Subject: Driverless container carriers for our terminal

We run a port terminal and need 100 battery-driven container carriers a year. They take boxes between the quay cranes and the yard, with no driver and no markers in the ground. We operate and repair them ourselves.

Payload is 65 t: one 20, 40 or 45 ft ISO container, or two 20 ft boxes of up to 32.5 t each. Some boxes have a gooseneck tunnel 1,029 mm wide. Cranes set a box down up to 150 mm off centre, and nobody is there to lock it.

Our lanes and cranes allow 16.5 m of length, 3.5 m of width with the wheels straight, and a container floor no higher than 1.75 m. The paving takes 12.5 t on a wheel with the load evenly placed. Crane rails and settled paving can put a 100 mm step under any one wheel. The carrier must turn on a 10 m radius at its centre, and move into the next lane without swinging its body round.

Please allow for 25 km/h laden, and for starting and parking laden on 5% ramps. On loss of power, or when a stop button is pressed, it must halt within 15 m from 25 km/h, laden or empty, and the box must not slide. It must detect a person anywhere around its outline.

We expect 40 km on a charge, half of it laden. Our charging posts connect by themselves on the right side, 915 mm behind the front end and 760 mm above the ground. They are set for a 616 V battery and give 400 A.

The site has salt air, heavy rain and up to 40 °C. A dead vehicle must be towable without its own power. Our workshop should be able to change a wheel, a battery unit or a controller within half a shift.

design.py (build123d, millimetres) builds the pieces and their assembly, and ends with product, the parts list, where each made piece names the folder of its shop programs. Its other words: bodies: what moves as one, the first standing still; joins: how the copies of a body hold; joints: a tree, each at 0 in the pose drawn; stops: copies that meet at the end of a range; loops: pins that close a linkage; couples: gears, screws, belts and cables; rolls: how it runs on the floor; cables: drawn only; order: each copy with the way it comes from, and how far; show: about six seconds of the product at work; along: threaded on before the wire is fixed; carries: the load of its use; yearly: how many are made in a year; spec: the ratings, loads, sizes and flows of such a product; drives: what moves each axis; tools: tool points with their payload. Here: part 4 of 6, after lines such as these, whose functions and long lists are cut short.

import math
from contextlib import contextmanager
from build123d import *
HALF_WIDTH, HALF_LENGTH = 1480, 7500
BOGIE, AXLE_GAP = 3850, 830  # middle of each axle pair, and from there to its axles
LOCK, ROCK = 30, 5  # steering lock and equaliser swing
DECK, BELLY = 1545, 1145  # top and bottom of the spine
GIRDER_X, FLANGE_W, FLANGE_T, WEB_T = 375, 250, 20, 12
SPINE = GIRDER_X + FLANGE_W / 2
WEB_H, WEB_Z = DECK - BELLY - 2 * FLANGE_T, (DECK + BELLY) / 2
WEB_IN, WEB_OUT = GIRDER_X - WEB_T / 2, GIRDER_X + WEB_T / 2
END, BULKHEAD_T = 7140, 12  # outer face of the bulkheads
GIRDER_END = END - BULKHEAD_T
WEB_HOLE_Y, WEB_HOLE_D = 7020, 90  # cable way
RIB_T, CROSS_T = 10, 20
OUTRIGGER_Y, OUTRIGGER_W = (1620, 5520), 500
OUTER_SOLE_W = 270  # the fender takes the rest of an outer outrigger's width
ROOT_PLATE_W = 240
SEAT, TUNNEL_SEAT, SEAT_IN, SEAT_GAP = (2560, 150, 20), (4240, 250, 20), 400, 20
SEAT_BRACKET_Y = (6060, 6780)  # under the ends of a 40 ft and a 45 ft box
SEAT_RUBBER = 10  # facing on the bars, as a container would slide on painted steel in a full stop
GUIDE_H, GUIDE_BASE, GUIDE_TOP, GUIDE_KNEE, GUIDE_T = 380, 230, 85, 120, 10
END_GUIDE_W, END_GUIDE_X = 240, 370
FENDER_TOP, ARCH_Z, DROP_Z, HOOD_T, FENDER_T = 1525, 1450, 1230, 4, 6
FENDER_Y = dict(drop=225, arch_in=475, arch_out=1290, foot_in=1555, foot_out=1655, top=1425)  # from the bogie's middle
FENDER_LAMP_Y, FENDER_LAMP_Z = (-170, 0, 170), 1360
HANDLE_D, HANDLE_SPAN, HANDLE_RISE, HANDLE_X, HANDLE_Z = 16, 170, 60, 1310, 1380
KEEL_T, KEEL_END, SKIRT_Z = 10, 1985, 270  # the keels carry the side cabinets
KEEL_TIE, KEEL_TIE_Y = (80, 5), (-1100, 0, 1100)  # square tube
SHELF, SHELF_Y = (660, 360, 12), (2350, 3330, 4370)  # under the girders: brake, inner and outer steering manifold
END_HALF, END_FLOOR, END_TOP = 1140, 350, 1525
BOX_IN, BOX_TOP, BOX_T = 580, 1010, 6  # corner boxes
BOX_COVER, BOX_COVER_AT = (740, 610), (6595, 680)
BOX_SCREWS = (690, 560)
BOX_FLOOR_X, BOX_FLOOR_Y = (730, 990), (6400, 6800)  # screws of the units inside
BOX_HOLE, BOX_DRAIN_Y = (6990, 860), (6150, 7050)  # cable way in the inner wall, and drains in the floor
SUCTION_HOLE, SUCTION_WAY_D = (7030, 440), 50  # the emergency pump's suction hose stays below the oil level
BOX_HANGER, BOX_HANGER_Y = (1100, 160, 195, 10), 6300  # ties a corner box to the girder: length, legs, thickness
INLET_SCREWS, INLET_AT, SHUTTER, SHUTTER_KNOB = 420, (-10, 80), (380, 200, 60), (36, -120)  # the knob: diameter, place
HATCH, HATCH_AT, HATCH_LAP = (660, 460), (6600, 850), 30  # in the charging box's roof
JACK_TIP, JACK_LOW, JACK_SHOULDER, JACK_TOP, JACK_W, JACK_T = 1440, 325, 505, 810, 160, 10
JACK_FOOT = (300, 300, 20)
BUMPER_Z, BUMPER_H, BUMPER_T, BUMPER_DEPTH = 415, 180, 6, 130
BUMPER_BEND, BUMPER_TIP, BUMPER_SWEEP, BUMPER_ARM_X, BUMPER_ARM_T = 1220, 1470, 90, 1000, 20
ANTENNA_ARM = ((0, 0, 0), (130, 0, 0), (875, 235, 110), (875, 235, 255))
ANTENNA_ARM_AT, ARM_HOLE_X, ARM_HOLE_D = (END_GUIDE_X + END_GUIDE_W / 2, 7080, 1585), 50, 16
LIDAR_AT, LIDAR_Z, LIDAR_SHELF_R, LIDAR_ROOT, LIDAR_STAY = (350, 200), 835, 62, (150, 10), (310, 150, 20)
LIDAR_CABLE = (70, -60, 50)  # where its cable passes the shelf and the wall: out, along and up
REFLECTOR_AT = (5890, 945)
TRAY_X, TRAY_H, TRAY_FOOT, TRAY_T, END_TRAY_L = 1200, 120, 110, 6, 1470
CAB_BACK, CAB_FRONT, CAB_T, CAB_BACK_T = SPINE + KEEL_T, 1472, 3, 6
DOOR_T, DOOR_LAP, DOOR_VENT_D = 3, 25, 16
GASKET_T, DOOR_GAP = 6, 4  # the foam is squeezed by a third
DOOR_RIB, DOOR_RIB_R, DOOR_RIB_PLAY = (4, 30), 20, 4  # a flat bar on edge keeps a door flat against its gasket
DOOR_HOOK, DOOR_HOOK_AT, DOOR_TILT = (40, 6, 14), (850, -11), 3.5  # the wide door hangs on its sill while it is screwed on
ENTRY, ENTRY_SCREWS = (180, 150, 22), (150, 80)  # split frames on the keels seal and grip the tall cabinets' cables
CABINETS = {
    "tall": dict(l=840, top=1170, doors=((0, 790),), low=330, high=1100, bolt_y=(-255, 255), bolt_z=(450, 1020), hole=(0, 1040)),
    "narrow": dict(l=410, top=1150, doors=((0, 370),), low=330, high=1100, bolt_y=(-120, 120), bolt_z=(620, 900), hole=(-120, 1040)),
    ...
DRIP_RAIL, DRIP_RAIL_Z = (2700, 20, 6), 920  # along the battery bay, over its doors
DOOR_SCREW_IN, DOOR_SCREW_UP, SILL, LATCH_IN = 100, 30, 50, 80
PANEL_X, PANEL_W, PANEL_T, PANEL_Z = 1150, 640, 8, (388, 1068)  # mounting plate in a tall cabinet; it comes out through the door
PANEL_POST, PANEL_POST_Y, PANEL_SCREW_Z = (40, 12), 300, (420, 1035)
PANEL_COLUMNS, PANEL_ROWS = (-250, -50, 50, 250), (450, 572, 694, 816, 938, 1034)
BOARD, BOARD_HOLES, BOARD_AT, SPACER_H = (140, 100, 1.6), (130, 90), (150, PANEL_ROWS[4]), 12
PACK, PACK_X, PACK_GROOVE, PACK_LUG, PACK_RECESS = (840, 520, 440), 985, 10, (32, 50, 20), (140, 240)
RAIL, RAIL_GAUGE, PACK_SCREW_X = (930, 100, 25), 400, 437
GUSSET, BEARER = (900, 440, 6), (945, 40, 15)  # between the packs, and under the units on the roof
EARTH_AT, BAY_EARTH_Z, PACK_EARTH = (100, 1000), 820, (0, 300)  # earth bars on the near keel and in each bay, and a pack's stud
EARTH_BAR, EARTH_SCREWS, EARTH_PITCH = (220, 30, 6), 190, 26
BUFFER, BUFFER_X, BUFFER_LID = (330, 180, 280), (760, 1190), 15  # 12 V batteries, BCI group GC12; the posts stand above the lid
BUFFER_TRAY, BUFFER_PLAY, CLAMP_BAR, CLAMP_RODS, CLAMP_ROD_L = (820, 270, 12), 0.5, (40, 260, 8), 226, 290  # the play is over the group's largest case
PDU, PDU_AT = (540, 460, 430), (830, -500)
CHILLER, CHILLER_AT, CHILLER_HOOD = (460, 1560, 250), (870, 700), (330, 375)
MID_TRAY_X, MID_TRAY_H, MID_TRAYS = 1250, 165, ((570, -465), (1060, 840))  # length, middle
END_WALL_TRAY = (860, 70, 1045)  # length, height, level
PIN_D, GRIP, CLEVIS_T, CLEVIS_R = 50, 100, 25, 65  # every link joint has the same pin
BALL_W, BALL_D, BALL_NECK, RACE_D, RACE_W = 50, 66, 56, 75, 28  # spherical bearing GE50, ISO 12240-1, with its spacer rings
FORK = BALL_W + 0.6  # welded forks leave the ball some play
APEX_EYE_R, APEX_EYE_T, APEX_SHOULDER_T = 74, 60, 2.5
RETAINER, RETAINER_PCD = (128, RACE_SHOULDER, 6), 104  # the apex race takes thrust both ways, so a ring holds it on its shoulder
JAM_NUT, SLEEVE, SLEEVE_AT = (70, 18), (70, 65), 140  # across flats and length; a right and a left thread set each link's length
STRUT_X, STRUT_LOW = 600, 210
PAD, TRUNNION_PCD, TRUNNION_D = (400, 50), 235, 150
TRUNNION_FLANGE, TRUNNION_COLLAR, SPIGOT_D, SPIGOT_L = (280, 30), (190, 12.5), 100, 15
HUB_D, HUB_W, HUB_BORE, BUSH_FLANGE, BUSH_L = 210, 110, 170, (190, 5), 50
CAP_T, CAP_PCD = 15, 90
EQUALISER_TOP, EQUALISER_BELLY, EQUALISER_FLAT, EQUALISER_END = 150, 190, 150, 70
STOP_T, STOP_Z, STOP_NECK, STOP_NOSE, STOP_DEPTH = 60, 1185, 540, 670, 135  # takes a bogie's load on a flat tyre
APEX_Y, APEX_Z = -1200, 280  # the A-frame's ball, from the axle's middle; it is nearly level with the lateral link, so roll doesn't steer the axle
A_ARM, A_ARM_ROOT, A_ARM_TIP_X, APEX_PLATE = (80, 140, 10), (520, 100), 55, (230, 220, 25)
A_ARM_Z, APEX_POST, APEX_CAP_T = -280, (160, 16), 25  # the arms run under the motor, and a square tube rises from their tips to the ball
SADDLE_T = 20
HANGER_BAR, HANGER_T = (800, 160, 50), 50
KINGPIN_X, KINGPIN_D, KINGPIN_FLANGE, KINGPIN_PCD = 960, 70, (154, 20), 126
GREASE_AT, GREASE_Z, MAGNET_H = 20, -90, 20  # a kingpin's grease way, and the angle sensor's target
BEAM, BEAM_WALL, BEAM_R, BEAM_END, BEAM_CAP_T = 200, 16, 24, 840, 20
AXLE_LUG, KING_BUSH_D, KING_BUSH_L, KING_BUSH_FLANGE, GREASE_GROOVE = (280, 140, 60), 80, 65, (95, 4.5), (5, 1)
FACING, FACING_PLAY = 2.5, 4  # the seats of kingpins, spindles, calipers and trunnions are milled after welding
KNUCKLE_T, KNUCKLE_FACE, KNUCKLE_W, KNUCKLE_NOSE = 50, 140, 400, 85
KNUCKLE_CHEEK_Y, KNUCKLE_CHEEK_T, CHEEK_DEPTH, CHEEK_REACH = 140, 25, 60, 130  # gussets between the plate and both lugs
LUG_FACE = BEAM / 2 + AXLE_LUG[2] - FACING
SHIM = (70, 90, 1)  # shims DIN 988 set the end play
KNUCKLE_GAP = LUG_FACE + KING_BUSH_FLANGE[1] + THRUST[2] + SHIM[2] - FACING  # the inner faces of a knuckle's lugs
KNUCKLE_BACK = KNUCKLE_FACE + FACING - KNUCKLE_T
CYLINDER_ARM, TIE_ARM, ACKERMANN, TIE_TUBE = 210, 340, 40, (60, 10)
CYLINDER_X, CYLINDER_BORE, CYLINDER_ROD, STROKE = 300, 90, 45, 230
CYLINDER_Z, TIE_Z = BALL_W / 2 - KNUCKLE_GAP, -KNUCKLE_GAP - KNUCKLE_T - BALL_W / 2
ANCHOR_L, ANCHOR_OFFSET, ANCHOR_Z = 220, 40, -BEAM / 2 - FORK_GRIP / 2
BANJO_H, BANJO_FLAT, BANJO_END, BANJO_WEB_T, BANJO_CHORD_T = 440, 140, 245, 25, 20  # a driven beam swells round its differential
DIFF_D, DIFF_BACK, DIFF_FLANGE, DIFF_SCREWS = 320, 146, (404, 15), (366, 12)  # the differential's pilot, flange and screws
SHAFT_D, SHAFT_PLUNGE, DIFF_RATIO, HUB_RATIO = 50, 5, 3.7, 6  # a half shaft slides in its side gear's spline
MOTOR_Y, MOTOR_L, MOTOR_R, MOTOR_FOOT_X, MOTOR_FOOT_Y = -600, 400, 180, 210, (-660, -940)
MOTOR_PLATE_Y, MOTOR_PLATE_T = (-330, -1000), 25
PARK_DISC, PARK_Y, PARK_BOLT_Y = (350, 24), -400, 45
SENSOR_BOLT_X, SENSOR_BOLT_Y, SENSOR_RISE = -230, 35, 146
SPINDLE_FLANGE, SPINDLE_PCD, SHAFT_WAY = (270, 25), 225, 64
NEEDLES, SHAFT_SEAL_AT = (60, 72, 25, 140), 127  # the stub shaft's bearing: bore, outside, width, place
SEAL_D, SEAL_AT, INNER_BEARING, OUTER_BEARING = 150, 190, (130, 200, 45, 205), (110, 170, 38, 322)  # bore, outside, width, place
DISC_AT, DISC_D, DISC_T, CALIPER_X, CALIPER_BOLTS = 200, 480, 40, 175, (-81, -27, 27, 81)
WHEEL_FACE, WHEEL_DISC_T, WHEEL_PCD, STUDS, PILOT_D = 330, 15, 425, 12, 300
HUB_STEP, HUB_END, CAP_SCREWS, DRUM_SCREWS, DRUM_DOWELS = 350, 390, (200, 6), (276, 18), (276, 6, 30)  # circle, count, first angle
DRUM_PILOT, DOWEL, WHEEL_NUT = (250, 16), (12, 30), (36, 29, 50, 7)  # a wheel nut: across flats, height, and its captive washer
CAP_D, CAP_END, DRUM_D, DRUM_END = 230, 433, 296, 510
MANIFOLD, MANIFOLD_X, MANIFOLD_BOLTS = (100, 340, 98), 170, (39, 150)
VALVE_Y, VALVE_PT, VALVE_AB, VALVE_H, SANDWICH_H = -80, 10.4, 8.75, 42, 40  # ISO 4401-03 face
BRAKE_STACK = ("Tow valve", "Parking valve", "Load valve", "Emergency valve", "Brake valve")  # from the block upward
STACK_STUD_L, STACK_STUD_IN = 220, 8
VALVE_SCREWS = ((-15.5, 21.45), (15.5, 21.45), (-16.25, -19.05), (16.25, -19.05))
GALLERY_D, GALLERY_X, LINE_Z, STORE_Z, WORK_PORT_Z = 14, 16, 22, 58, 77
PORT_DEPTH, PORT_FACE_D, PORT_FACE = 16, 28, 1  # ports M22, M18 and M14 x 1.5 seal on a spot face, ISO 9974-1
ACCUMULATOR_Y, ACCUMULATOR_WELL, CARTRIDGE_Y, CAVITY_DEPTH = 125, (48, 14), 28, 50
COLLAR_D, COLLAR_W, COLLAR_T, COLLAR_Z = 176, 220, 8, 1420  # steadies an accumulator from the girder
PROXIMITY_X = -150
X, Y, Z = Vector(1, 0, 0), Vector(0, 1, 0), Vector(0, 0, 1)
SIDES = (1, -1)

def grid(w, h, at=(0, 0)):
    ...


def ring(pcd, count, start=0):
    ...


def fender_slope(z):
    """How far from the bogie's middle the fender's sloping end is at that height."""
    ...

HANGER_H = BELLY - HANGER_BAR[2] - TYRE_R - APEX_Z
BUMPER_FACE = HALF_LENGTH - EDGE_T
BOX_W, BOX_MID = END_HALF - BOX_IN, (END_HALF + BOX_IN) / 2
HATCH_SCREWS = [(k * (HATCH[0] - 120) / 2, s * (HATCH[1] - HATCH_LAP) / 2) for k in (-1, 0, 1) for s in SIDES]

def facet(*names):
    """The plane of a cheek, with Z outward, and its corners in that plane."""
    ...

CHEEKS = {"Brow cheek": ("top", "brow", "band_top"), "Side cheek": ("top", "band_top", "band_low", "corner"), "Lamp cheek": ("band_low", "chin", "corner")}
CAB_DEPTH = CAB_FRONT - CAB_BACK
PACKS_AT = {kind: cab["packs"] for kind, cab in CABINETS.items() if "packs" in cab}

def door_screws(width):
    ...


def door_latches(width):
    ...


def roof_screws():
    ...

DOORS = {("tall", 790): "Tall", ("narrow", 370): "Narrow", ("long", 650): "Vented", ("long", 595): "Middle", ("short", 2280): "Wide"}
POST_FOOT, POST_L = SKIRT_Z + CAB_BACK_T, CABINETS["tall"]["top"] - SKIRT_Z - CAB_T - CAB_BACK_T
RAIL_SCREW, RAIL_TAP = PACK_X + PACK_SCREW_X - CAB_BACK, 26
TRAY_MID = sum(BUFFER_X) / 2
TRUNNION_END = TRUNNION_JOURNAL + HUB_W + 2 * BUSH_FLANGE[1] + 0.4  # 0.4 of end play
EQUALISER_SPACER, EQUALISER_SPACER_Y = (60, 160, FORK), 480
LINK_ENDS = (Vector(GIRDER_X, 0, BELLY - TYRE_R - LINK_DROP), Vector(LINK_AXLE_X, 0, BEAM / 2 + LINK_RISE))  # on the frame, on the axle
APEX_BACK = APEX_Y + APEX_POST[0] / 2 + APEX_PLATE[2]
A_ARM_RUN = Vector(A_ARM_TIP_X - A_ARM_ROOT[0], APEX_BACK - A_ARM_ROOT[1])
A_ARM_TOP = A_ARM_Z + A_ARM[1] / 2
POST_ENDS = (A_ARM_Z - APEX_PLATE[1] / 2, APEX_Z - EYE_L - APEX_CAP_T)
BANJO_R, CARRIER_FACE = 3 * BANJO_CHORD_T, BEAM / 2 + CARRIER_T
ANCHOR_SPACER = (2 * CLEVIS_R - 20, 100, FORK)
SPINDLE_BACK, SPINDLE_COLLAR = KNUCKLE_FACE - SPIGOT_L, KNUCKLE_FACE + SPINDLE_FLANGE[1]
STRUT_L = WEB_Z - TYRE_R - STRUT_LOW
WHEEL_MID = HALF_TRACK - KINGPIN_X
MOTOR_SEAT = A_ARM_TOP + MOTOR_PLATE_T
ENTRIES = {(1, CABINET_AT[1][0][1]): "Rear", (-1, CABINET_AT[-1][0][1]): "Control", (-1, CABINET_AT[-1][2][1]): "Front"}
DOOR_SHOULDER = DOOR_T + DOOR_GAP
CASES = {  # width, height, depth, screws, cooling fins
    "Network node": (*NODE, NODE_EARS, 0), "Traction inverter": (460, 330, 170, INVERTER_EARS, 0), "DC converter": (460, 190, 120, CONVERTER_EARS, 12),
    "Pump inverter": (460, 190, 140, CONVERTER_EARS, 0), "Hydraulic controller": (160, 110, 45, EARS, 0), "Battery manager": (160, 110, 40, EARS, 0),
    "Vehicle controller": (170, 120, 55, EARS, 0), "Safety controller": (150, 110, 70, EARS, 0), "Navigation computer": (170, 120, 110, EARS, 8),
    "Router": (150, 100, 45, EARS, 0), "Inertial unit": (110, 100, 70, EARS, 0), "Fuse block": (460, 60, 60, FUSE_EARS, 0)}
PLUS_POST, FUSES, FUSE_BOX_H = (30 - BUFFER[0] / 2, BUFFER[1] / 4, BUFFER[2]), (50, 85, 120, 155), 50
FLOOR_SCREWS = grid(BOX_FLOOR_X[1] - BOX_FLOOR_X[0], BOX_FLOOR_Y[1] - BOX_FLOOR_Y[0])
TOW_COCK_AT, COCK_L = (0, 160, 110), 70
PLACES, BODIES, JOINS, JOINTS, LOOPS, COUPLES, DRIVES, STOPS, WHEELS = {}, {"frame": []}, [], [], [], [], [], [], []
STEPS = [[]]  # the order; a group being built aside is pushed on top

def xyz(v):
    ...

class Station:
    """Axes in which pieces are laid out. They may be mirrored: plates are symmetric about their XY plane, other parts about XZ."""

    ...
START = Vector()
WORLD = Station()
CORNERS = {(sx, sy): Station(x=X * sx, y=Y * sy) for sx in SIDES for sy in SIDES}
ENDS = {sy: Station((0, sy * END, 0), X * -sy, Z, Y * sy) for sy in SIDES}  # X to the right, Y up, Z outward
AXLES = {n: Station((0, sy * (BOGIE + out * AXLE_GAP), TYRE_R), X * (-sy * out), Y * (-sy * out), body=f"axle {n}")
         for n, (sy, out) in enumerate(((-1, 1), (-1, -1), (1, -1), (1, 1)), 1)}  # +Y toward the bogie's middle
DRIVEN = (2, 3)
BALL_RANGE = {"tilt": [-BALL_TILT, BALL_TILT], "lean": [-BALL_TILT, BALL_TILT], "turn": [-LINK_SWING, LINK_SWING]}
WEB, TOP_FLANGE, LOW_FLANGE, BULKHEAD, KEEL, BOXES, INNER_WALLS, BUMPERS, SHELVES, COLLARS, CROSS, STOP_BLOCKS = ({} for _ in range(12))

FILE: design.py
def stop_corner():
    """Where, from the pivot, the fully rocked equaliser's lower edge comes down to the top of a stop."""
    a, b = (Vector(y, z).rotate(Axis.Z, -ROCK) for y, z in ((EQUALISER_FLAT, -EQUALISER_BELLY), (AXLE_GAP, -EQUALISER_END)))
    return a.X + (b.X - a.X) * (STOP_Z - WEB_Z - a.Y) / (b.Y - a.Y)


def weld_guide(at, width, kind, foot, heel):
    """at: X outward from the foot of the guide's back, Y along its width."""
    with at.group(f"guide {len(PLACES.get('Guide cheek', ())) // 2 + 1}", Z * 100):
        back = at.plate(f"{kind} guide back", (0, 0, 0), X, Z, START, weld=heel)
        face = at.plate(f"{kind} guide face", (0, 0, 0), X, Z, X * -200, weld=[back, foot])
        for s in SIDES:
            at.plate("Guide cheek", (0, s * (width - GUIDE_T) / 2, 0), X, Z, Y * (s * 100), weld=[back, face, foot])


def weld_corner(key):
    at, (sx, sy) = CORNERS[key], key
    flanges = [TOP_FLANGE[sx], LOW_FLANGE[sx]]
    ribs = [at.plate("Pad rib", ((WEB_OUT + SPINE - PAD[1]) / 2, BOGIE + s * (PAD[0] / 2 - 15), WEB_Z), X, Z, X * 300, weld=WEB[sx]) for s in SIDES]
    at.part("Trunnion pad", (SPINE - PAD[1] / 2, BOGIE, WEB_Z), X, X * 200, weld=flanges + ribs)
    for s in SIDES:
        STOP_BLOCKS[key, s] = at.plate("Equaliser stop", (0, BOGIE + s * (stop_corner() + STOP_T / 2), 0), X, Z, X * 400, weld=[WEB[sx], *flanges])
    # A hood's top is fillet welded along the upper flange and its feet to the lower one, so that its slopes carry it as brackets
    hood = at.plate("Fender hood", ((HALF_WIDTH - FENDER_T + SPINE) / 2, BOGIE, FENDER_TOP), Y, Z, Z * 500, weld=flanges)
    side = at.plate("Fender side", (HALF_WIDTH - FENDER_T / 2, BOGIE, FENDER_TOP), Y, Z, X * 100, weld=hood)
    slope = Vector(0, FENDER_Y["top"] - FENDER_Y["foot_out"], BELLY - FENDER_TOP).normalized()
    out = slope.cross(X) * (1 if slope.cross(X).Z > 0 else -1)
    at.part("Grab handle", (HANDLE_X, BOGIE - fender_slope(HANDLE_Z), HANDLE_Z), out, out * 100, weld=hood)
    for kind, y, width in (("Inner", OUTRIGGER_Y[0], OUTRIGGER_W), ("Outer", OUTRIGGER_Y[1], OUTER_SOLE_W)):
        arm, middle = at.sub((HALF_WIDTH, y, DECK)), (OUTRIGGER_W - width) / 2
        webs = [arm.plate("Outrigger web", (0, middle + s * (width / 2 - 15), 0), X, Z, X * 1200, weld=[WEB[sx], *flanges]) for s in SIDES]
        for s in SIDES if kind == "Inner" else (1,):
            at.plate("Root plate", (SPINE - RIB_T, y + s * (OUTRIGGER_W / 2 - 10 + ROOT_PLATE_W / 2), WEB_Z), Y, Z, X * 1100, weld=flanges)
        sole = arm.plate(f"{kind} outrigger sole", (0, middle, 0), X, Z, Z * -300 if kind == "Inner" else Y * 600, weld=webs)
        top = arm.plate("Outrigger top", (0, 0, -FLANGE_T / 2), X, Y, Z * 100, weld=[*webs, TOP_FLANGE[sx]])
        arm.plate(f"{kind} outrigger cap", (-RIB_T / 2, 0, 0), Y, Z, X * 100, weld=[sole, top] if kind == "Inner" else [sole, top, side])
        weld_guide(arm, OUTRIGGER_W, "Side", top, top)
    brackets = [at.plate("Seat bracket", (0, y, 0), X, Z, X * 400, weld=[WEB[sx], *flanges]) for y in SEAT_BRACKET_Y]
    for piece, (length, width, t), start, under in (("Seat", SEAT, SEAT_GAP, []), ("Tunnel seat", TUNNEL_SEAT, SEAT[0] + 2 * SEAT_GAP, [top, *brackets])):
        at.plate(piece, (SEAT_IN + width / 2, start + length / 2, DECK + t / 2), Y, X, Z * 450, weld=[TOP_FLANGE[sx], *under])
    weld_guide(at.sub((END_GUIDE_X, END, DECK), Y, X), END_GUIDE_W, "End", TOP_FLANGE[sx], BULKHEAD[sy])
    at.copy("Left antenna arm" if sx == sy else "Right antenna arm", Plane(at.point(ANTENNA_ARM_AT), at.way(X), Z), X * 200, {"weld": f"Guide cheek-{len(PLACES['Guide cheek']) - 1}"})


def face_seats():
    """The bars' tops are masked from paint, and take a bonding primer."""
    for k, at in enumerate(CORNERS.values(), 1):
        for piece, (length, width, t), start in (("Seat", SEAT, SEAT_GAP), ("Tunnel seat", TUNNEL_SEAT, SEAT[0] + 2 * SEAT_GAP)):
            at.plate(f"{piece} facing", (SEAT_IN + width / 2, start + length / 2, DECK + t + SEAT_RUBBER / 2), Y, X, Z * 450, glue=f"{piece}-{k}")


CHARGING_BOX, LIDARS, LIDAR_SHELVES = (1, 1), ((1, -1), (-1, 1)), {}


def cover_station(key):
    return CORNERS[key].sub((END_HALF, *BOX_COVER_AT), Y, Z, X)


def lidar_station(key):
    return CORNERS[key].sub((END_HALF, END, LIDAR_Z))


def weld_corner_box(key):
    at, (sx, sy) = CORNERS[key].sub((0, GIRDER_END, 0)), key
    with at.group(f"corner box {len(BOXES) + 1}", [Y * -30, X * 700]):
        floor = at.plate("Box floor", (BOX_MID, 0, 0), Y, Z, START)
        inner = INNER_WALLS[key] = at.plate("Box inner wall", (BOX_IN + BOX_T / 2, 0, 0), Y, Z, X * -100, weld=[floor, BULKHEAD[sy]])
        outer = BOXES[key] = at.plate("Box outer wall", (END_HALF - BOX_T / 2, 0, 0), Y, Z, X * 100, weld=[floor, BULKHEAD[sy]])
        if key == CHARGING_BOX:
            wall = cover_station(key).plate("Inlet cover", (0, 0, DOOR_T / 2), X, Y, Z * 50, weld=outer)
            for s in SIDES:
                cover_station(key).part("Weld nut", (INLET_AT[0] + s * INLET_SCREWS / 2, INLET_AT[1], 0), -Z, Z * -20, weld=wall)
        roof = at.plate("Hatch roof" if key == CHARGING_BOX else "Box roof", (BOX_MID, 0, BOX_TOP - BOX_T / 2), Y, X, Z * 100, weld=[inner, outer, BULKHEAD[sy]])
    CORNERS[key].plate("Box hanger", (BOX_IN, BOX_HANGER_Y, BELLY), X, Z, Z * -900, weld=[inner, LOW_FLANGE[sx]])
    at.plate("End tray", (TRAY_X, -END_TRAY_L / 2 - 10, BOX_TOP), X, Z, X * 400, weld=roof)
    jack = CORNERS[key].sub((END_HALF, END - JACK_W / 2, 0))
    with jack.group(f"jack arm {len(BOXES)}", X * 200):
        cover = jack.plate("Jack cover", (0, 0, 0), X, Z, START)
        cheeks = [jack.plate("Jack cheek", (0, s * (JACK_W - JACK_T) / 2, 0), X, Z, Y * (s * 100), weld=[cover, BULKHEAD[sy] if s > 0 else outer]) for s in SIDES]
        jack.plate("Jack foot", (JACK_FOOT[0] / 2 - 20, -50, JACK_LOW - JACK_FOOT[2] / 2), X, Y, Z * -100, weld=cheeks)
    if key in LIDARS:
        stay = lidar_station(key).plate("Lidar stay", (0, BOX_T / 2, 0), X, Z, X * 400, weld=cheeks[0])
        LIDAR_SHELVES[key] = lidar_station(key).plate("Lidar bracket", (0, 0, BOX_T / 2), X, Y, X * 400, weld=[outer, stay])


def weld_bumper(sy):
    end = ENDS[sy]
    bar = end.sub((0, BUMPER_Z, BUMPER_FACE - END))
    with end.group(f"bumper {sy}", Z * 300):
        face = BUMPERS[sy] = bar.plate("Bumper face", (0, 0, 0), X, Z, START)
        for s in SIDES:
            end.plate("Bumper arm", (s * BUMPER_ARM_X, BUMPER_Z, 0), Z, Y, Z * -300, weld=[face, BULKHEAD[sy]])
        for s in SIDES:
            bar.plate("Bumper flange", (0, s * (BUMPER_H - BUMPER_T) / 2, 0), X, Z, Y * (s * 100), weld=face)


def weld_hangers(n):
    at = AXLES[n].sub(body="frame")
    sign = round(at.axes[0].X)
    bar = at.plate("Hanger bar", (0, APEX_Y, APEX_Z + HANGER_H + HANGER_BAR[2] / 2), X, Y, Z * -300, weld=LOW_FLANGE.values())
    at.plate("Hanger plate", (-(BALL_W + HANGER_T) / 2, APEX_Y, APEX_Z), Y, Z, Z * -300, weld=bar)
    for s in SIDES:
        at.plate("Frame clevis", LINK_ENDS[0] + Y * (s * (FORK + CLEVIS_T) / 2), X, -Z, Z * -200, weld=LOW_FLANGE[sign])


def weld_keels():
    for sx, piece in ((1, "Near keel"), (-1, "Far keel")):
        KEEL[sx] = CORNERS[sx, 1].plate(piece, (SPINE + KEEL_T / 2, 0, SKIRT_Z), Y, Z, X * 1200, weld=LOW_FLANGE[sx])
    for y in KEEL_TIE_Y:
        WORLD.part("Keel tie", (0, y, SKIRT_Z + 20 + KEEL_TIE[0] / 2), X, Z * -200, weld=KEEL.values())


def link_name(n, side):
    return f"{n} {'left' if side * AXLES[n].axes[0].X < 0 else 'right'}"


def equaliser_name(sx, sy):
    return f"equaliser {'rear' if sy < 0 else 'front'} {'left' if sx < 0 else 'right'}"


def fit_equaliser(key):
    at, name = CORNERS[key].sub((SPINE - FACING, BOGIE, WEB_Z)), equaliser_name(*key)
    aside = [X * 250, Z * -800]
    at.part("Trunnion", (0, 0, 0), X, aside)
    at.screws("Bolt M20x70", [(TRUNNION_FLANGE[1], y, z) for y, z in ring(TRUNNION_PCD, 8, 22.5)], X, aside)
    beam = at.sub((STRUT_X - SPINE + FACING, 0, 0), body=name)
    with at.group(name, aside):
        hub = beam.part("Equaliser hub", (-HUB_W / 2, 0, 0), X, START)
        plates = [beam.plate("Equaliser plate", ((FORK + CLEVIS_T) / -2, 0, 0), Y, Z, X * -100, weld=hub)]
        spacers = [beam.plate("Equaliser spacer", (0, s * EQUALISER_SPACER_Y, 0), Y, Z, X * 100, weld=plates) for s in SIDES]
        plates.append(beam.plate("Equaliser plate", ((FORK + CLEVIS_T) / 2, 0, 0), Y, Z, X * 100, weld=[hub, *spacers]))
        for s in SIDES:
            beam.part("Equaliser bush", (s * HUB_W / 2, 0, 0), X * -s, X * (s * 100), press=hub)
        beam.part("Grease nipple", (0, HUB_D / 2, 0), Y, Y * 20, u=-Z)
    at.plate("Trunnion cap", (TRUNNION_END + CAP_T / 2, 0, 0), Y, Z, X * 100)
    at.screws("Bolt M16x40", [(TRUNNION_END + CAP_T, y, z) for y, z in ring(CAP_PCD, 4, 45)], X)
    JOINTS.append({"name": name, "type": "hinge", "on": "frame", "moves": name, "at": xyz(beam.origin), "axis": [1, 0, 0], "range": [-ROCK, ROCK], "holds_by": "load"})
    STOPS.extend({"joint": name, "at": -s * key[1] * ROCK, "between": [plates[0], STOP_BLOCKS[key, s]]} for s in SIDES)


def equaliser_over(n, s):
    return equaliser_name(s * AXLES[n].axes[0].X, AXLES[n].origin.Y)


def stand_strut(n, s):
    """Both its pins lie across the vehicle, so the axle's pitch turns their bearings and only its roll tilts them."""
    axle, name, beam = AXLES[n], f"strut {link_name(n, s)}", equaliser_over(n, s)
    at, foot = axle.sub(body=name), Vector(s * STRUT_X, 0, STRUT_LOW)
    top = foot + Z * STRUT_L
    with at.group(name, Z * 300):
        strut = at.part("Strut", foot, Z, START)
        at.bearing(strut, foot, X, axle.body)
        at.bearing(strut, top, X, beam)
    axle.pin(foot, X * s)
    at.joint(name, "ball", beam, top, X, range=BALL_RANGE)
    at.loop(name, axle.body, foot, X, type="ball")


HANDS = ("Right hand", "Left hand")


def fit_link(at, name, tube, ends, axis, pin_bodies, way):
    """A tube with a rod end in each end. Turning the tube sets its length, and two nuts lock it."""
    a, b = (Vector(p) for p in ends)
    along = (b - a).normalized()
    with at.group(name, way):
        middle = at.part(tube, (a + b) / 2, along, START)
        for hand, p, inward, body in zip(HANDS, (a, b), (along, -along), pin_bodies):
            at.part(f"{hand} sleeve", p + inward * SLEEVE_AT, inward, inward * -100, u=axis.cross(along), weld=middle)
            with at.group(f"{name} {hand.lower()}", inward * -100):
                eye = at.part(f"{hand} rod end", p, axis, START, u=inward)
                at.part(f"{hand} nut", p + inward * (SLEEVE_AT - JAM_NUT[1]), inward, inward * 100, u=axis.cross(along))
                at.bearing(eye, p, axis, body)


def weld_banjo(axle):
    """Gives its top and bottom chords, and its webs."""
    with axle.group(f"banjo of {axle.body}", Z * 200):
        front = axle.plate("Banjo web", (0, (BANJO_WEB_T - BEAM) / 2, 0), X, Z, START)
        chords = {k: axle.plate("Banjo chord", (0, 0, 0), X, Z * k, Y * 200, weld=front) for k in SIDES}
        back = axle.plate("Banjo web", (0, (BEAM - BANJO_WEB_T) / 2, 0), X, Z, Y * 100, weld=chords.values())
        axle.part("Carrier ring", (0, -BEAM / 2, 0), -Y, Y * -100, weld=front)
    return chords, [front, back]


def weld_axle(n):
    axle = AXLES[n]
    apex = axle.plate("Apex plate", (0, APEX_BACK - APEX_PLATE[2] / 2, A_ARM_Z), X, Z, START)
    post = axle.part("Apex post", (0, APEX_Y, POST_ENDS[0]), Z, Y * -100, weld=apex)
    head = axle.plate("Apex cap", (0, APEX_Y, POST_ENDS[1] + APEX_CAP_T / 2), X, Y, Z * 100, weld=post)
    eye = axle.plate("Apex eye", (APEX_EYE_T / 2 - RACE_W / 2 - APEX_SHOULDER_T, APEX_Y, APEX_Z), -Z, Y, Z * 100, weld=head)
    run, arms, saddles, lugs = A_ARM_RUN.normalized(), [], [], {}
    for s in SIDES:
        arm = axle.sub(x=X * s).sub((*A_ARM_ROOT, A_ARM_Z), run, Z.cross(run))
        arms.append(arm.plate("A frame arm", (0, 0, 0), X, Y, X * -100, weld=apex))
        saddles += [arm.plate("Saddle", (0, k * (A_ARM[0] + SADDLE_T) / 2, 0), X, Z, Z * 200, weld=arms[-1]) for k in SIDES]
    if n in DRIVEN:
        axle.plate("Motor plate", (0, 0, MOTOR_SEAT - MOTOR_PLATE_T / 2), X, Y, Z * 200, weld=arms)
        beam, webs = weld_banjo(axle)
    else:
        beam, webs = dict.fromkeys(SIDES, axle.part("Idle beam", (0, 0, 0), X, Z * 200)), []
    JOINS.extend([beam[-1], saddle, "weld"] for saddle in saddles)
    for s in SIDES:
        at = axle.sub(x=X * s)
        cap = at.plate("Drive beam cap" if n in DRIVEN else "Idle beam cap", (BEAM_END + BEAM_CAP_T / 2, 0, 0), Y, Z, X * 100, weld=sorted({*beam.values(), *webs}))
        for k in SIDES:
            lugs[s, k] = at.part("Axle lug", (KINGPIN_X, 0, k * (BEAM + AXLE_LUG[2]) / 2), Z * k, Z * (k * 200), weld=[beam[k], cap])
            at.plate("Strut clevis", (STRUT_X + k * (FORK + CLEVIS_T) / 2, 0, STRUT_LOW), Y, Z, Z * 200, weld=beam[1])
        upper = at.plate("Anchor clevis", (CYLINDER_X, CYLINDER_ARM, ANCHOR_Z + (FORK + CLEVIS_T) / 2), X, Y, Z * -300, weld=beam[-1])
        spacer = at.plate("Anchor spacer", (CYLINDER_X + ANCHOR_OFFSET, CYLINDER_ARM - ANCHOR_L + ANCHOR_SPACER[1] / 2 + 5, ANCHOR_Z), X, Y, Z * -300, weld=upper)
        at.plate("Anchor clevis", (CYLINDER_X, CYLINDER_ARM, ANCHOR_Z - (FORK + CLEVIS_T) / 2), X, Y, Z * -300, weld=spacer)
    for k in SIDES:
        axle.plate("Link clevis", LINK_ENDS[1] + Y * (k * (FORK + CLEVIS_T) / 2), X, Z, Z * 200, weld=beam[1])
    axle.bearing(eye, (0, APEX_Y, APEX_Z), X, "frame")
    seat = axle.sub((RACE_W / 2, APEX_Y, APEX_Z), -Z, Y, X)
    seat.plate("Retainer", (0, 0, RETAINER[2] / 2), X, Y, Z * 60)
    seat.screws("Bolt M8x20", [(x, y, RETAINER[2]) for x, y in ring(RETAINER_PCD, 6)], Z)
    for (s, k), lug in lugs.items():
        seat, out = Vector(s * KINGPIN_X, 0, k * LUG_FACE), Z * k
        bush = axle.part("Kingpin bush", seat, -out, out * 100, press=lug)
        axle.part("Kingpin cap", seat - out * (KING_BUSH_L - 1), out, out * -20, press=bush)
        axle.part("Kingpin seal", seat, out, out * 20, press=bush)


def couple(follows, drive, ratio, between):
    """A stage inside a bought unit."""
    COUPLES.append({"follows": follows, "drive": drive, "ratio": ratio, "between": between, "unit": True})


def fit_drive(n):
    """Differential, cardan shaft, parking brake and motor. Gives the two side gears and the motor."""
    axle = AXLES[n]
    crown, rotor, gears = axle.sub(body=f"crown wheel {n}"), axle.sub(body=f"motor {n}"), {}
    housing, wheel, pinion = axle.part("Differential housing", (0, 0, 0), Z), crown.part("Crown wheel", (0, 0, 0), Z), rotor.part("Pinion", (0, 0, 0), -Y)
    for s in SIDES:
        gears[s] = axle.sub(body=f"half shaft {link_name(n, s)}").part("Side gear", (0, 0, 0), X * s)
    drawn_out = [Y * -290, Z * 500]
    axle.step([housing, wheel, pinion, *gears.values()], drawn_out)
    axle.screws("Bolt M12x35", [(x, -CARRIER_FACE - DIFF_FLANGE[1], z) for x, z in ring(*DIFF_SCREWS, 15)], -Y, drawn_out)
    lifted = [Y * -60, Z * 500]
    shaft = rotor.part("Cardan shaft", (0, 0, 0), -Y, lifted, press=pinion)
    motor = [axle.part("Motor stator", (0, MOTOR_Y, 0), Z), rotor.part("Motor rotor", (0, MOTOR_Y, 0), -Y, press=shaft)]
    axle.step(motor, lifted)
    axle.screws("Bolt M16x45", [(s * MOTOR_FOOT_X, y, MOTOR_SEAT + 25) for s in SIDES for y in MOTOR_FOOT_Y], Z)
    axle.part("Parking caliper", (0, PARK_Y, 0), Z, X * 400)
    axle.screws("Bolt M16x45", [(PARK_DISC[0] / 2 + 30, PARK_Y + s * PARK_BOLT_Y, A_ARM_TOP) for s in SIDES], -Z)
    crown.joint(crown.body, "hinge", axle.body, (0, 0, 0), X * axle.axes[0].X)
    rotor.joint(rotor.body, "hinge", axle.body, (0, MOTOR_Y, 0), Y)
    couple(crown.body, f"half shaft {link_name(n, 1)}", 1, [wheel, gears[1]])
    couple(rotor.body, crown.body, DIFF_RATIO, [pinion, wheel])
    return gears, motor


def wheel_end(n, s):
    """X outward from the kingpin, Y toward the steering arm."""
    side = link_name(n, s)
    return AXLES[n].sub((s * KINGPIN_X, 0, 0), X * s, body=f"steering {n}" if s > 0 else f"knuckle {side}"), f"wheel {side}"


def fit_wheel_end(n, s, gear=None, motor=None):
    axle, side = AXLES[n], link_name(n, s)
    at, wheel = wheel_end(n, s)
    hub, across = at.sub(body=wheel), X * at.axes[0].X  # every wheel's joint turns about the vehicle's +X
    if gear:
        inner, stub = at.sub(body=f"half shaft {side}"), at.sub(body=f"stub shaft {side}")
        shafts = [inner.part("Half shaft", (0, 0, 0), X, press=gear), stub.part("Stub shaft", (0, 0, 0), X)]
        at.step(shafts, X * 1100)
    for k in SIDES:  # the lower bearing carries the wheel's load, and the upper its rebound
        at.part("Thrust bearing", (0, 0, k * (LUG_FACE + KING_BUSH_FLANGE[1])), Z * k, Z * (k * 30))
        at.part("Shim", (0, 0, k * (KNUCKLE_GAP + FACING - SHIM[2])), Z * k, Z * (k * 20))
    with at.group(f"knuckle {side}", X * 650):
        plate = at.part("Knuckle plate", (KNUCKLE_BACK + KNUCKLE_T / 2, 0, 0), X, START)
        lugs = [at.plate(piece, (0, 0, k * (KNUCKLE_GAP + KNUCKLE_T / 2)), X, Y, Z * (k * 100), weld=plate)
                for k, piece in ((1, "Upper knuckle lug"), (-1, "Inner steering arm" if gear else "Outer steering arm"))]
        for k in SIDES:
            at.plate("Knuckle cheek", (KNUCKLE_BACK, k * (KNUCKLE_CHEEK_Y - KNUCKLE_CHEEK_T / 2), 0), -X, Z, X * -300, weld=[plate, *lugs])
    for k in SIDES:
        seat = k * (KNUCKLE_GAP + KNUCKLE_T - FACING)
        head = seat + k * KINGPIN_FLANGE[1]
        at.part("Kingpin", (0, 0, seat), Z * k, Z * (k * 150), u=-Y)
        at.screws("Cap screw M16x60", [(x, y, head) for x, y in ring(KINGPIN_PCD, 4, 45)], Z * k)
        at.part("Grease nipple", (0, -GREASE_AT, head), Z * k, Z * (k * 40), u=-Y)
        if s == k == 1:
            at.part("Sensor magnet", (0, 0, head), Z, Z * 40)
    with at.group(f"spindle {side}", X * 400):
        spindle = at.part("Spindle", (0, 0, 0), X, START)
        if gear:
            at.part("Needle bearing", (NEEDLES[3], 0, 0), X, X * -60, press=spindle)
        at.part("Shaft seal" if gear else "Spindle plug", (SHAFT_SEAL_AT, 0, 0), X, X * -30, press=spindle)
    at.screws("Cap screw M20x60", [(SPINDLE_COLLAR, y, z) for y, z in ring(SPINDLE_PCD, 8, 22.5)], X)
    with at.group(f"hub {side}", X * 350):
        body = hub.part("Wheel hub", (0, 0, 0), X)
        at.step([body, hub.part("Brake disc", (DISC_AT, 0, 0), X)], START)
        for name, size, way in (("Inner", INNER_BEARING, -100), ("Outer", OUTER_BEARING, 100)):
            at.step([hub.part(f"{name} cup", (size[3], 0, 0), X, press=body), at.part(f"{name} cone", (size[3], 0, 0), X)], X * way)
        hub.part("Hub seal", (SEAL_AT, 0, 0), X, X * -50, press=body)
    at.part("Lock nut", (OUTER_BEARING[3] + OUTER_BEARING[2], 0, 0), X, X * 150)
    at.part("Caliper", (KNUCKLE_FACE, 0, 0), X, Y * -200, u=-Y)
    at.screws("Bolt M20x80", [(KNUCKLE_BACK, -CALIPER_X, z) for z in CALIPER_BOLTS], -X)
    at.joint(at.body, "hinge", axle.body, (0, 0, 0), Z, range=[-LOCK, LOCK] if s > 0 else [-LOCK - 5, LOCK + 5])
    at.joint(wheel, "hinge", at.body, (WHEEL_MID, 0, 0), across)
    if not gear:
        hub.part("Hub cap", (HUB_END, 0, 0), X, X * 100)
        hub.screws("Cap screw M10x35", [(HUB_END + 15, y, z) for y, z in ring(*CAP_SCREWS)], X)
        return
    hub.step([hub.part("Dowel", (HUB_STEP - DOWEL[1] / 2, y, z), X, press=body) for y, z in ring(*DRUM_DOWELS)], X * 100)
    drum, sun = hub.part("Reducer drum", (0, 0, 0), X), stub.part("Sun gear", (0, 0, 0), X)
    at.step([drum, sun, at.part("Ring gear", (0, 0, 0), X, press=spindle)], X * 200)
    hub.screws("Cap screw M10x170", [(DRUM_END - 10, y, z) for y, z in ring(*DRUM_SCREWS)], X)
    at.joint(stub.body, "hinge", at.body, (SPINDLE_COLLAR, 0, 0), across)
    at.joint(inner.body, "hinge", axle.body, (DIFF_D / 2 - KINGPIN_X, 0, 0), across)
    if s > 0:
        DRIVES.append({"joint": wheel, "by": motor, "rated": 16000, "peak": 32000, "speed": 730, "brake": True})
        couple(stub.body, wheel, HUB_RATIO, [sun, drum])
        couple(inner.body, stub.body, 1, shafts)
    else:
        couple(inner.body, f"crown wheel {n}", 1, [gear, f"Crown wheel-{DRIVEN.index(n) + 1}"])
        couple(stub.body, inner.body, 1, shafts[::-1])
        couple(wheel, stub.body, 1 / HUB_RATIO, [drum, sun])


def fit_steering(n):
    axle, offset = AXLES[n], ACKERMANN if n in DRIVEN else -ACKERMANN
    knuckles = {s: wheel_end(n, s)[0] for s in SIDES}
    for s, knuckle in knuckles.items():
        side, anchor, eye = link_name(n, s), (s * CYLINDER_X, CYLINDER_ARM, CYLINDER_Z), (s * KINGPIN_X, CYLINDER_ARM, CYLINDER_Z)
        barrel, rod = axle.sub(body=f"cylinder {side}"), axle.sub(body=f"piston rod {side}")
        with axle.group(barrel.body, Y * 400):
            pair = [barrel.part("Cylinder barrel", anchor, Z, u=X * s), rod.part("Cylinder rod", eye, Z, u=X * s)]
            axle.step(pair, START)
            barrel.bearing(pair[0], anchor, -Z, axle.body)
            rod.bearing(pair[1], eye, -Z, knuckle.body)
        axle.pin((*anchor[:2], ANCHOR_Z), -Z)
        knuckle.pin((0, CYLINDER_ARM, -KNUCKLE_GAP), Z, GRIP)
        barrel.joint(barrel.body, "hinge", axle.body, anchor, Z, range=[-6, 6])
        rod.joint(rod.body, "slide", barrel.body, anchor, X * s, range=[-STROKE / 2, STROKE / 2])
        rod.loop(rod.body, knuckle.body, eye, Z)
        if s > 0:
            DRIVES.append({"joint": knuckle.body, "by": pair, "rated": 22000, "peak": 30000, "speed": 12})
    ends = [(s * (KINGPIN_X + offset), TIE_ARM, TIE_Z) for s in SIDES]
    tie = axle.sub(body=f"tie rod {n}")
    fit_link(tie, tie.body, "Inner tie tube" if n in DRIVEN else "Outer tie tube", ends, -Z, [k.body for k in knuckles.values()], Y * 300)
    for knuckle in knuckles.values():
        knuckle.pin((offset, TIE_ARM, -KNUCKLE_GAP - KNUCKLE_T), -Z, GRIP)
    tie.joint(tie.body, "hinge", knuckles[1].body, ends[0], Z, range=[-LOCK - 5, LOCK + 5])
    tie.loop(tie.body, knuckles[-1].body, ends[1], Z)
    top = axle.sub((KINGPIN_X, 0, BEAM / 2 + AXLE_LUG[2]))
    with top.group(f"angle sensor {n}", Z * 200):
        top.plate("Sensor bracket", (0, 0, 0), X, Z, START)
        top.sensor("Angle sensor", (0, 0, SENSOR_RISE), -Z, TRAY_T)
    top.screws("Bolt M8x20", [(SENSOR_BOLT_X, s * SENSOR_BOLT_Y, TRAY_T) for s in SIDES], Z)


def fit_axle(n):
    axle = AXLES[n]
    link, ends = axle.sub(body=f"lateral link {n}"), LINK_ENDS
    with axle.group(axle.body, Z * -1200):
        weld_axle(n)
        gears, motor = fit_drive(n) if n in DRIVEN else ({}, None)
        for s in SIDES:
            fit_wheel_end(n, s, gears.get(s), motor)
            stand_strut(n, s)
        fit_steering(n)
        fit_link(link, link.body, "Link tube", ends, Y, ["frame", axle.body], Z * 200)
        axle.pin(ends[1], Y)
    frame = axle.sub(body="frame")
    frame.pin((-BALL_W / 2, APEX_Y, APEX_Z), X, GRIP, way=[X * 300, Z * -900])
    frame.pin(ends[0], Y, way=[Y * 550, Z * -900])
    for s in SIDES:
        out = X * (s * 1100)
        axle.sub(body=equaliser_over(n, s)).pin((s * STRUT_X, 0, STRUT_LOW + STRUT_L), X * s, way=out, nut_way=[X * (-s * 35), Y * -140, out])
    axle.joint(axle.body, "ball", "frame", (0, APEX_Y, APEX_Z), X, range=BALL_RANGE)
    link.joint(link.body, "ball", "frame", ends[0], Y, range=BALL_RANGE)
    link.loop(link.body, axle.body, ends[1], Y, type="ball")


def fit_wheel(n, s):
    at, wheel = wheel_end(n, s)
    at = at.sub(body=wheel)
    tyre = at.part("Tyre", (WHEEL_MID, 0, 0), X)
    at.step([at.part("Rim", (WHEEL_MID, 0, 0), X), tyre], X * 600)
    at.screws("Wheel nut", [(WHEEL_FACE + WHEEL_DISC_T, y, z) for y, z in ring(WHEEL_PCD, STUDS)], X, X * 200)
    WHEELS.append([wheel, tyre])


def manifold_station(y):
    return WORLD.sub((MANIFOLD_X, y, BELLY))


def fit_manifold(y):
    at, top, brake = manifold_station(y), MANIFOLD[2], abs(y) == SHELF_Y[0]
    inward = -1 if y > 0 else 1  # the brake block ends the pressure line, and its drain is kept apart from the steering's return
    line_end = {SHELF_Y[0]: [(-GALLERY_X, inward, LINE_Z)] + [(GALLERY_X, 1, LINE_Z)] * (y > 0), SHELF_Y[1]: [(GALLERY_X, inward, LINE_Z)], SHELF_Y[2]: []}[abs(y)]
    with at.group(f"valve block {len(PLACES.get('Manifold', ())) + 1}", [Z * 10, X * -180, Z * 450]):
        at.part("Manifold", (0, 0, 0), Z, START)
        for piece, x in (("Check valve", -GALLERY_X), ("Bleed valve", GALLERY_X)):
            at.part(piece, (x, CARTRIDGE_Y, top), Z, Z * 70)
        for x, end, z in [(-GALLERY_X, s, STORE_Z) for s in SIDES] + line_end:
            at.part("Port plug", (x, end * (MANIFOLD[1] / 2 - PORT_FACE), z), Y * end, Y * (end * 30))
    at.screws("Cap screw M10x110", [(x, along, top) for x, along in grid(2 * MANIFOLD_BOLTS[0], 2 * MANIFOLD_BOLTS[1])], Z)
    stack = BRAKE_STACK if brake else ("Steering valve",)
    pattern = lambda z: [(x, VALVE_Y + along, z) for x, along in VALVE_SCREWS]
    if brake:
        at.screws("Stack stud", pattern(top - STACK_STUD_IN + STACK_STUD_L), Z, Z * 350)
    for k, piece in enumerate(stack):
        at.part(piece, (0, VALVE_Y, top + k * SANDWICH_H), Z, Z * 350)
    head = top + (len(stack) - 1) * SANDWICH_H + VALVE_H
    at.screws("Stack nut" if brake else "Cap screw M5x50", pattern(head), Z, Z * 350)
    at.part("Collar ring", (-GALLERY_X, ACCUMULATOR_Y, COLLAR_Z + COLLAR_T / 2 - at.origin.Z), Z, Z * 30, press=COLLARS[y])
    at.part("Accumulator", (-GALLERY_X, ACCUMULATOR_Y, top - ACCUMULATOR_WELL[1]), Z, Z * 350)
    at.part("Pressure sensor", (PORT_FACE - MANIFOLD[0] / 2, CARTRIDGE_Y, STORE_Z), -X, X * -60)
    if brake:
        at.device("Container sensor", (PROXIMITY_X - MANIFOLD_X, 0, 0), Z, SHELF[2], Z * 450)


def fit_case(at, piece, middle, way):
    """A sealed unit on a panel; at: Z out of the panel."""
    at.part(piece, (*middle, 0), Z, way)
    at.screws("Bolt M8x16", [(middle[0] + x, middle[1] + y, 6) for x, y in CASES[piece][3]], Z)


CONTROLLERS = ("Hydraulic controller", "Hydraulic controller", "Hydraulic controller", "Battery manager", "Vehicle controller",
               "Safety controller", "Navigation computer", "Router", "Inertial unit")
SLOTS = [(s * BOARD_AT[0], z) for z in PANEL_ROWS for s in (-1, 1)]


def panel_station(sx, y):
    return Station((sx * (PANEL_X + PANEL_T / 2), y, 0), Y * sx, Z, X * sx)

def fit_panel(sx, y):
    at, way = panel_station(sx, y), Z * 500
    at.plate("Mounting plate", (0, 0, -PANEL_T / 2), X, Y, way)
    at.screws("Bolt M8x20", [(s * PANEL_POST_Y, z, 0) for s in SIDES for z in PANEL_SCREW_Z], Z)
    if (sx, y > 0) == (-1, False):
        fit_case(at, "Fuse block", (0, PANEL_ROWS[5]), way)
        for piece, slot in zip(CONTROLLERS, SLOTS):
            fit_case(at, piece, slot, way)
        at.screws("Board spacer", [(*p, 0) for p in grid(*BOARD_HOLES, BOARD_AT)], Z, Z * 20)
        at.part("Stop board", (*BOARD_AT, SPACER_H), Z, way)
        at.screws("Board screw", [(*p, SPACER_H + BOARD[2]) for p in grid(*BOARD_HOLES, BOARD_AT)], Z, Z * 20)
    else:
        fit_case(at, "Traction inverter", (0, PANEL_ROWS[1]), way)
        fit_case(at, "DC converter" if sx > 0 else "Pump inverter", (0, (PANEL_ROWS[3] + PANEL_ROWS[4]) / 2), way)


def fit_door(at, kind, width):
    """at: the middle of its lower edge, on the cabinet's face. The wide door is hooked over its sill, and tilted shut."""
    name, height = DOORS[kind, width], CABINETS[kind]["high"] - CABINETS[kind]["low"]
    hooked = name == "Wide"
    with at.group(f"{name.lower()} door {len(PLACES.get(f'{name} door', ())) + 1}", [Y * 20, Z * 100] if hooked else Z * 100):
        door = at.plate(f"{name} door", (0, 0, DOOR_GAP + DOOR_T / 2), X, Y, START)
        rib = at.plate(f"{name} door rib", (0, 0, DOOR_GAP - DOOR_RIB[1] / 2), X, Y, Z * -50, weld=door)
        at.plate(f"{name} gasket", (0, 0, DOOR_GAP - GASKET_T / 2), X, Y, Z * -50, glue=door)
        for s in SIDES if hooked else ():
            at.plate("Door hook", (s * DOOR_HOOK_AT[0], SILL + DOOR_RIB_PLAY, DOOR_HOOK_AT[1]), X, Y, Z * -50, weld=rib)
    if hooked:
        STEPS[-1][-1]["turn"] = {"at": xyz(at.point(Z * DOOR_GAP)), "axis": xyz(Z.cross(at.way(Z))), "angle": DOOR_TILT}
    for along in door_latches(width):
        at.part("Latch", (along, height, DOOR_SHOULDER), Z, Z * 50, weld=door)
    at.screws("Bay screw" if kind in PACKS_AT else "Door lock", [(along, DOOR_SCREW_UP, DOOR_SHOULDER) for along in door_screws(width)], Z, Z * 30)


PACK_Z = CAB_BACK_T + RAIL[1] - PACK_GROOVE


def fit_earth_bar(at, bolt, way):
    """The paint is masked under it, and its screws go into the keel."""
    at.part("Earth bar", (0, 0, 0), Z, way)
    at.screws(bolt, [(s * EARTH_SCREWS / 2, 0, EARTH_BAR[2]) for s in SIDES], Z, way)


def fit_buffer(at):
    """at: the middle of its foot. A bar on two rods holds it down in the tray."""
    lid, rods = BUFFER[2] - BUFFER_LID, [Y * (s * CLAMP_RODS / 2) for s in SIDES]
    at.part("Buffer battery", (0, 0, 0), Z, [Z * 120, X * 1100])
    at.screws("Clamp rod", [rod + Z * (CLAMP_ROD_L + 1) for rod in rods], Z, [Z * 120, X * 1100])
    at.plate("Battery clamp", (0, 0, lid + CLAMP_BAR[2] / 2), X, Y, [Z * 60, X * 1100])
    at.screws("Clamp nut", [rod + Z * (lid + CLAMP_BAR[2]) for rod in rods], Z, Z * 30)


def fit_cabinet(sx, kind, y):
    cab, title = CABINETS[kind], kind.capitalize()
    at = Station((sx * CAB_BACK, y, SKIRT_Z), X * sx, Y)
    face = Station((sx * CAB_FRONT, y, 0), Y * sx, Z, X * sx)
    roof, packs = cab["top"] - SKIRT_Z, PACKS_AT.get(kind, ())
    with at.group(f"cabinet {sx} {y}", X * 1100):
        back = at.plate(f"{title} cabinet back", (0, 0, 0), X, Z, START)
        for along in packs:
            for s in SIDES:
                at.plate("Pack rail", (0, along + s * RAIL_GAUGE / 2, CAB_BACK_T), X, Z, Z * 700, weld=back)
        for a, b in zip(packs, packs[1:]):
            at.plate("Bay gusset", (0, (a + b) / 2, 0), X, Z, Z * 700, weld=back)
        if kind == "narrow":
            at.plate("Battery tray", (TRAY_MID - CAB_BACK, 0, CAB_BACK_T + BUFFER_TRAY[2] / 2), X, Y, Z * 100, weld=back)
        under = [back]
        for s in SIDES if kind == "tall" else ():
            under.append(panel_station(sx, y).plate("Panel post", (s * PANEL_POST_Y, POST_FOOT, -PANEL_T - PANEL_POST[1] / 2), Y, X, Y * 100, weld=back))
        with at.group(f"front {sx} {y}", Z * 1000):
            front = at.plate(f"{title} cabinet front", (0, 0, 0), X, Z, START, weld=under)
            for along in sorted({along for _, along in roof_screws()}) if kind == "long" else ():
                at.plate("Roof bearer", (CAB_BACK_T, along, roof - CAB_T - BEARER[2] / 2), X, Y, Z * -100, weld=front)
            for middle, width in cab["doors"]:
                for along in door_screws(width):
                    face.part("Weld nut", (middle + along, cab["low"] + DOOR_SCREW_UP, -CAB_T), -Z, Z * -20, weld=front)
        piece = ("Bay" if kind in PACKS_AT else title) + " cabinet end"
        ends = [at.plate(piece, (0, s * (cab["l"] - CAB_T) / 2, 0), X, Z, Y * (s * 100), weld=[back, front]) for s in SIDES]
        if (sx, kind) == (1, "tall"):
            at.plate("Wall tray", (CAB_DEPTH / 2, -cab["l"] / 2 - TRAY_FOOT, END_WALL_TRAY[2] - SKIRT_Z), -Y, Z, Y * -100, weld=ends[1])
        for middle, width in cab["doors"]:
            for along in door_latches(width):
                face.part("Keeper", (middle + along, cab["high"], 0), Z, Z * 50, weld=front)
        if kind == "long":
            face.plate("Drip rail", (0, DRIP_RAIL_Z, DRIP_RAIL[1] / 2), X, Z, Z * 50, weld=front)
            for piece, (_, middle) in zip(("Short tray", "Long tray"), MID_TRAYS):
                at.plate(piece, (MID_TRAY_X - CAB_BACK, middle - y, roof), X, Z, Z * 100, weld=front)
            WORLD.part("Distribution unit", (*PDU_AT, cab["top"]), Z, Z * 700)
            WORLD.part("Chiller", (*CHILLER_AT, cab["top"]), Z, Z * 700)
            for x, along in roof_screws():
                at.part("Bolt M6x16", (x, along, roof + 5), Z, Z * 25)
    hole = Vector(CAB_BACK_T, cab["hole"][0], cab["hole"][1] - SKIRT_Z)
    if kind == "tall":
        entry = at.sub((-KEEL_T, hole.Y, hole.Z), Y, Z, -X)
        entry.plate(f"{ENTRIES[sx, y]} cable entry", (0, 0, ENTRY[2] / 2), X, Y, Z * 60)
        entry.screws("Bolt M8x30", [(*p, ENTRY[2]) for p in grid(*ENTRY_SCREWS)], Z)
    else:
        at.part("Edge ring", hole, X, X * 20, press=back)
    at.screws("Bolt M10x16", [(CAB_BACK_T, along, z - SKIRT_Z) for along in cab["bolt_y"] for z in cab["bolt_z"]], X)
    if packs:
        fit_earth_bar(at.sub((CAB_BACK_T, 0, BAY_EARTH_Z - SKIRT_Z), Y, Z, X), "Bolt M10x25", [Z * 30, Y * -50, X * 302, Z * 1000])
    for along in packs:
        at.part("Battery pack", (PACK_X - CAB_BACK, along, PACK_Z), Z, X * 1100)
        at.screws("Bolt M12x40", [(RAIL_SCREW, along + s * RAIL_GAUGE / 2, CAB_BACK_T + RAIL[1] + PACK_LUG[2]) for s in SIDES], Z)
    if kind == "narrow":
        for x in BUFFER_X:
            fit_buffer(at.sub((x - CAB_BACK, 0, CAB_BACK_T)))
        post = at.sub(Vector(BUFFER_X[1] - CAB_BACK, 0, CAB_BACK_T) + Vector(PLUS_POST))
        post.part("Fuse box", (0, 0, 0), Z, [Z * 20, X * 600])
        post.screws("Bolt M8x16", [(0, 0, 6)], Z, [Z * (FUSE_BOX_H + 20), X * 600])
    if kind == "tall":
        fit_panel(sx, y)
    for middle, width in cab["doors"]:
        fit_door(face.sub((middle, cab["low"], 0)), kind, width)


BOX_UNITS = {(-1, -1): (("Power unit", 0),), (1, -1): (("Emergency pump", -1), ("Hand pump", 1)), (-1, 1): (("Radiator", 0),), (1, 1): (("Charge controller", 0),)}
COVERS = {(-1, -1): "Vented cover", (1, -1): "Plain cover", (-1, 1): "Vented cover"}
BOX_UNIT_AT = (sum(BOX_FLOOR_X) / 2, sum(BOX_FLOOR_Y) / 2, END_FLOOR + BOX_T)

HAND_PUMP = CORNERS[1, -1].sub(Vector(BOX_UNIT_AT) + X * FLOOR_SCREWS[0][0], -X)


def fit_inlet():
    """The inlet and the sensor stay on their wall; they are wired, and the controller is lifted out, through the hatch."""
    wall = cover_station(CHARGING_BOX)
    wall.part("Charge inlet", (*INLET_AT, DOOR_T), Z, Z * 100)
    wall.screws("Bolt M6x16", [(INLET_AT[0] + s * INLET_SCREWS / 2, INLET_AT[1], DOOR_T + 5) for s in SIDES], Z)
    wall.device("Side sensor", (0, -110, DOOR_T), Z, DOOR_T, out=[Z * 150, X * -200, Z * 500])
    roof = CORNERS[CHARGING_BOX].sub((HATCH_AT[1], HATCH_AT[0], BOX_TOP), Y, X)
    with roof.group("hatch", [Z * 150, Y * 700]):
        hatch = roof.plate("Hatch", (0, 0, DOOR_GAP + DOOR_T / 2), X, Y, START)
        roof.plate("Hatch gasket", (0, 0, DOOR_GAP - GASKET_T / 2), X, Y, Z * -50, glue=hatch)
    roof.screws("Bay screw", [(*p, DOOR_SHOULDER) for p in HATCH_SCREWS], Z, [Z * 150, Y * 700])


def fit_corner(key):
    at, (sx, sy) = CORNERS[key], key
    at.part("Edge ring", (BOX_IN, *BOX_HOLE), -X, X * -50, press=INNER_WALLS[key])
    at.part("Web ring", (WEB_OUT, WEB_HOLE_Y, WEB_Z), X, X * 50, press=WEB[sx])
    if sy < 0:
        at.part("Hose grommet", (BOX_IN, *SUCTION_HOLE), -X, X * -50, press=INNER_WALLS[key])
    for piece, k in BOX_UNITS[key]:
        at.part(piece, Vector(BOX_UNIT_AT) + X * (k * FLOOR_SCREWS[0][0]), Z, [Z * (800 if key == CHARGING_BOX else 70), X * 900], u=-X if k else X)
    at.screws("Bolt M12x25", [(x, y, END_FLOOR) for x in BOX_FLOOR_X for y in BOX_FLOOR_Y], -Z)
    if key == (1, -1):
        HAND_PUMP.part("Tow cock", TOW_COCK_AT, Y, [Y * 14, Z * 200, Y * -100, X * -400])
        at.part("Reflector", (END_HALF, *REFLECTOR_AT), X, X * 400, glue=BOXES[key])
    if key == CHARGING_BOX:
        fit_inlet()
    else:
        cover_station(key).plate(COVERS[key], (0, 0, DOOR_T / 2), X, Y, Z * 500)
        cover_station(key).screws("Bolt M6x10", [(x, y, DOOR_T) for x, y in grid(*BOX_SCREWS)], Z)
    shelf = lidar_station(key)
    shelf.part("Grommet" if key in LIDARS else "Blind grommet", (0, *LIDAR_CABLE[1:]), X, X * 20, press=BOXES[key])
    if key in LIDARS:
        shelf.part("Grommet", (*LIDAR_CABLE[:2], BOX_T), Z, Z * 20, press=LIDAR_SHELVES[key])
        shelf.sensor("Lidar", (*LIDAR_AT, BOX_T), Z, BOX_T)
    at.part("Antenna" if sx == sy else "Radio antenna", Vector(ANTENNA_ARM_AT) + Vector(ANTENNA_ARM[-1]), Z, Z * 100)
    lamps = ("White lamp", "Side sensor", "White lamp") if sy < 0 else ("Amber lamp", "White lamp", "Side sensor")
    for piece, y in zip(lamps, FENDER_LAMP_Y):
        at.device(piece, (HALF_WIDTH, BOGIE + y, FENDER_LAMP_Z), X, FENDER_T)


def cheek_station(nose, s, name):
    plane = facet(*CHEEKS[name])[0]
    return nose.sub(x=X * s).sub(plane.origin, plane.x_dir, plane.y_dir, plane.z_dir)
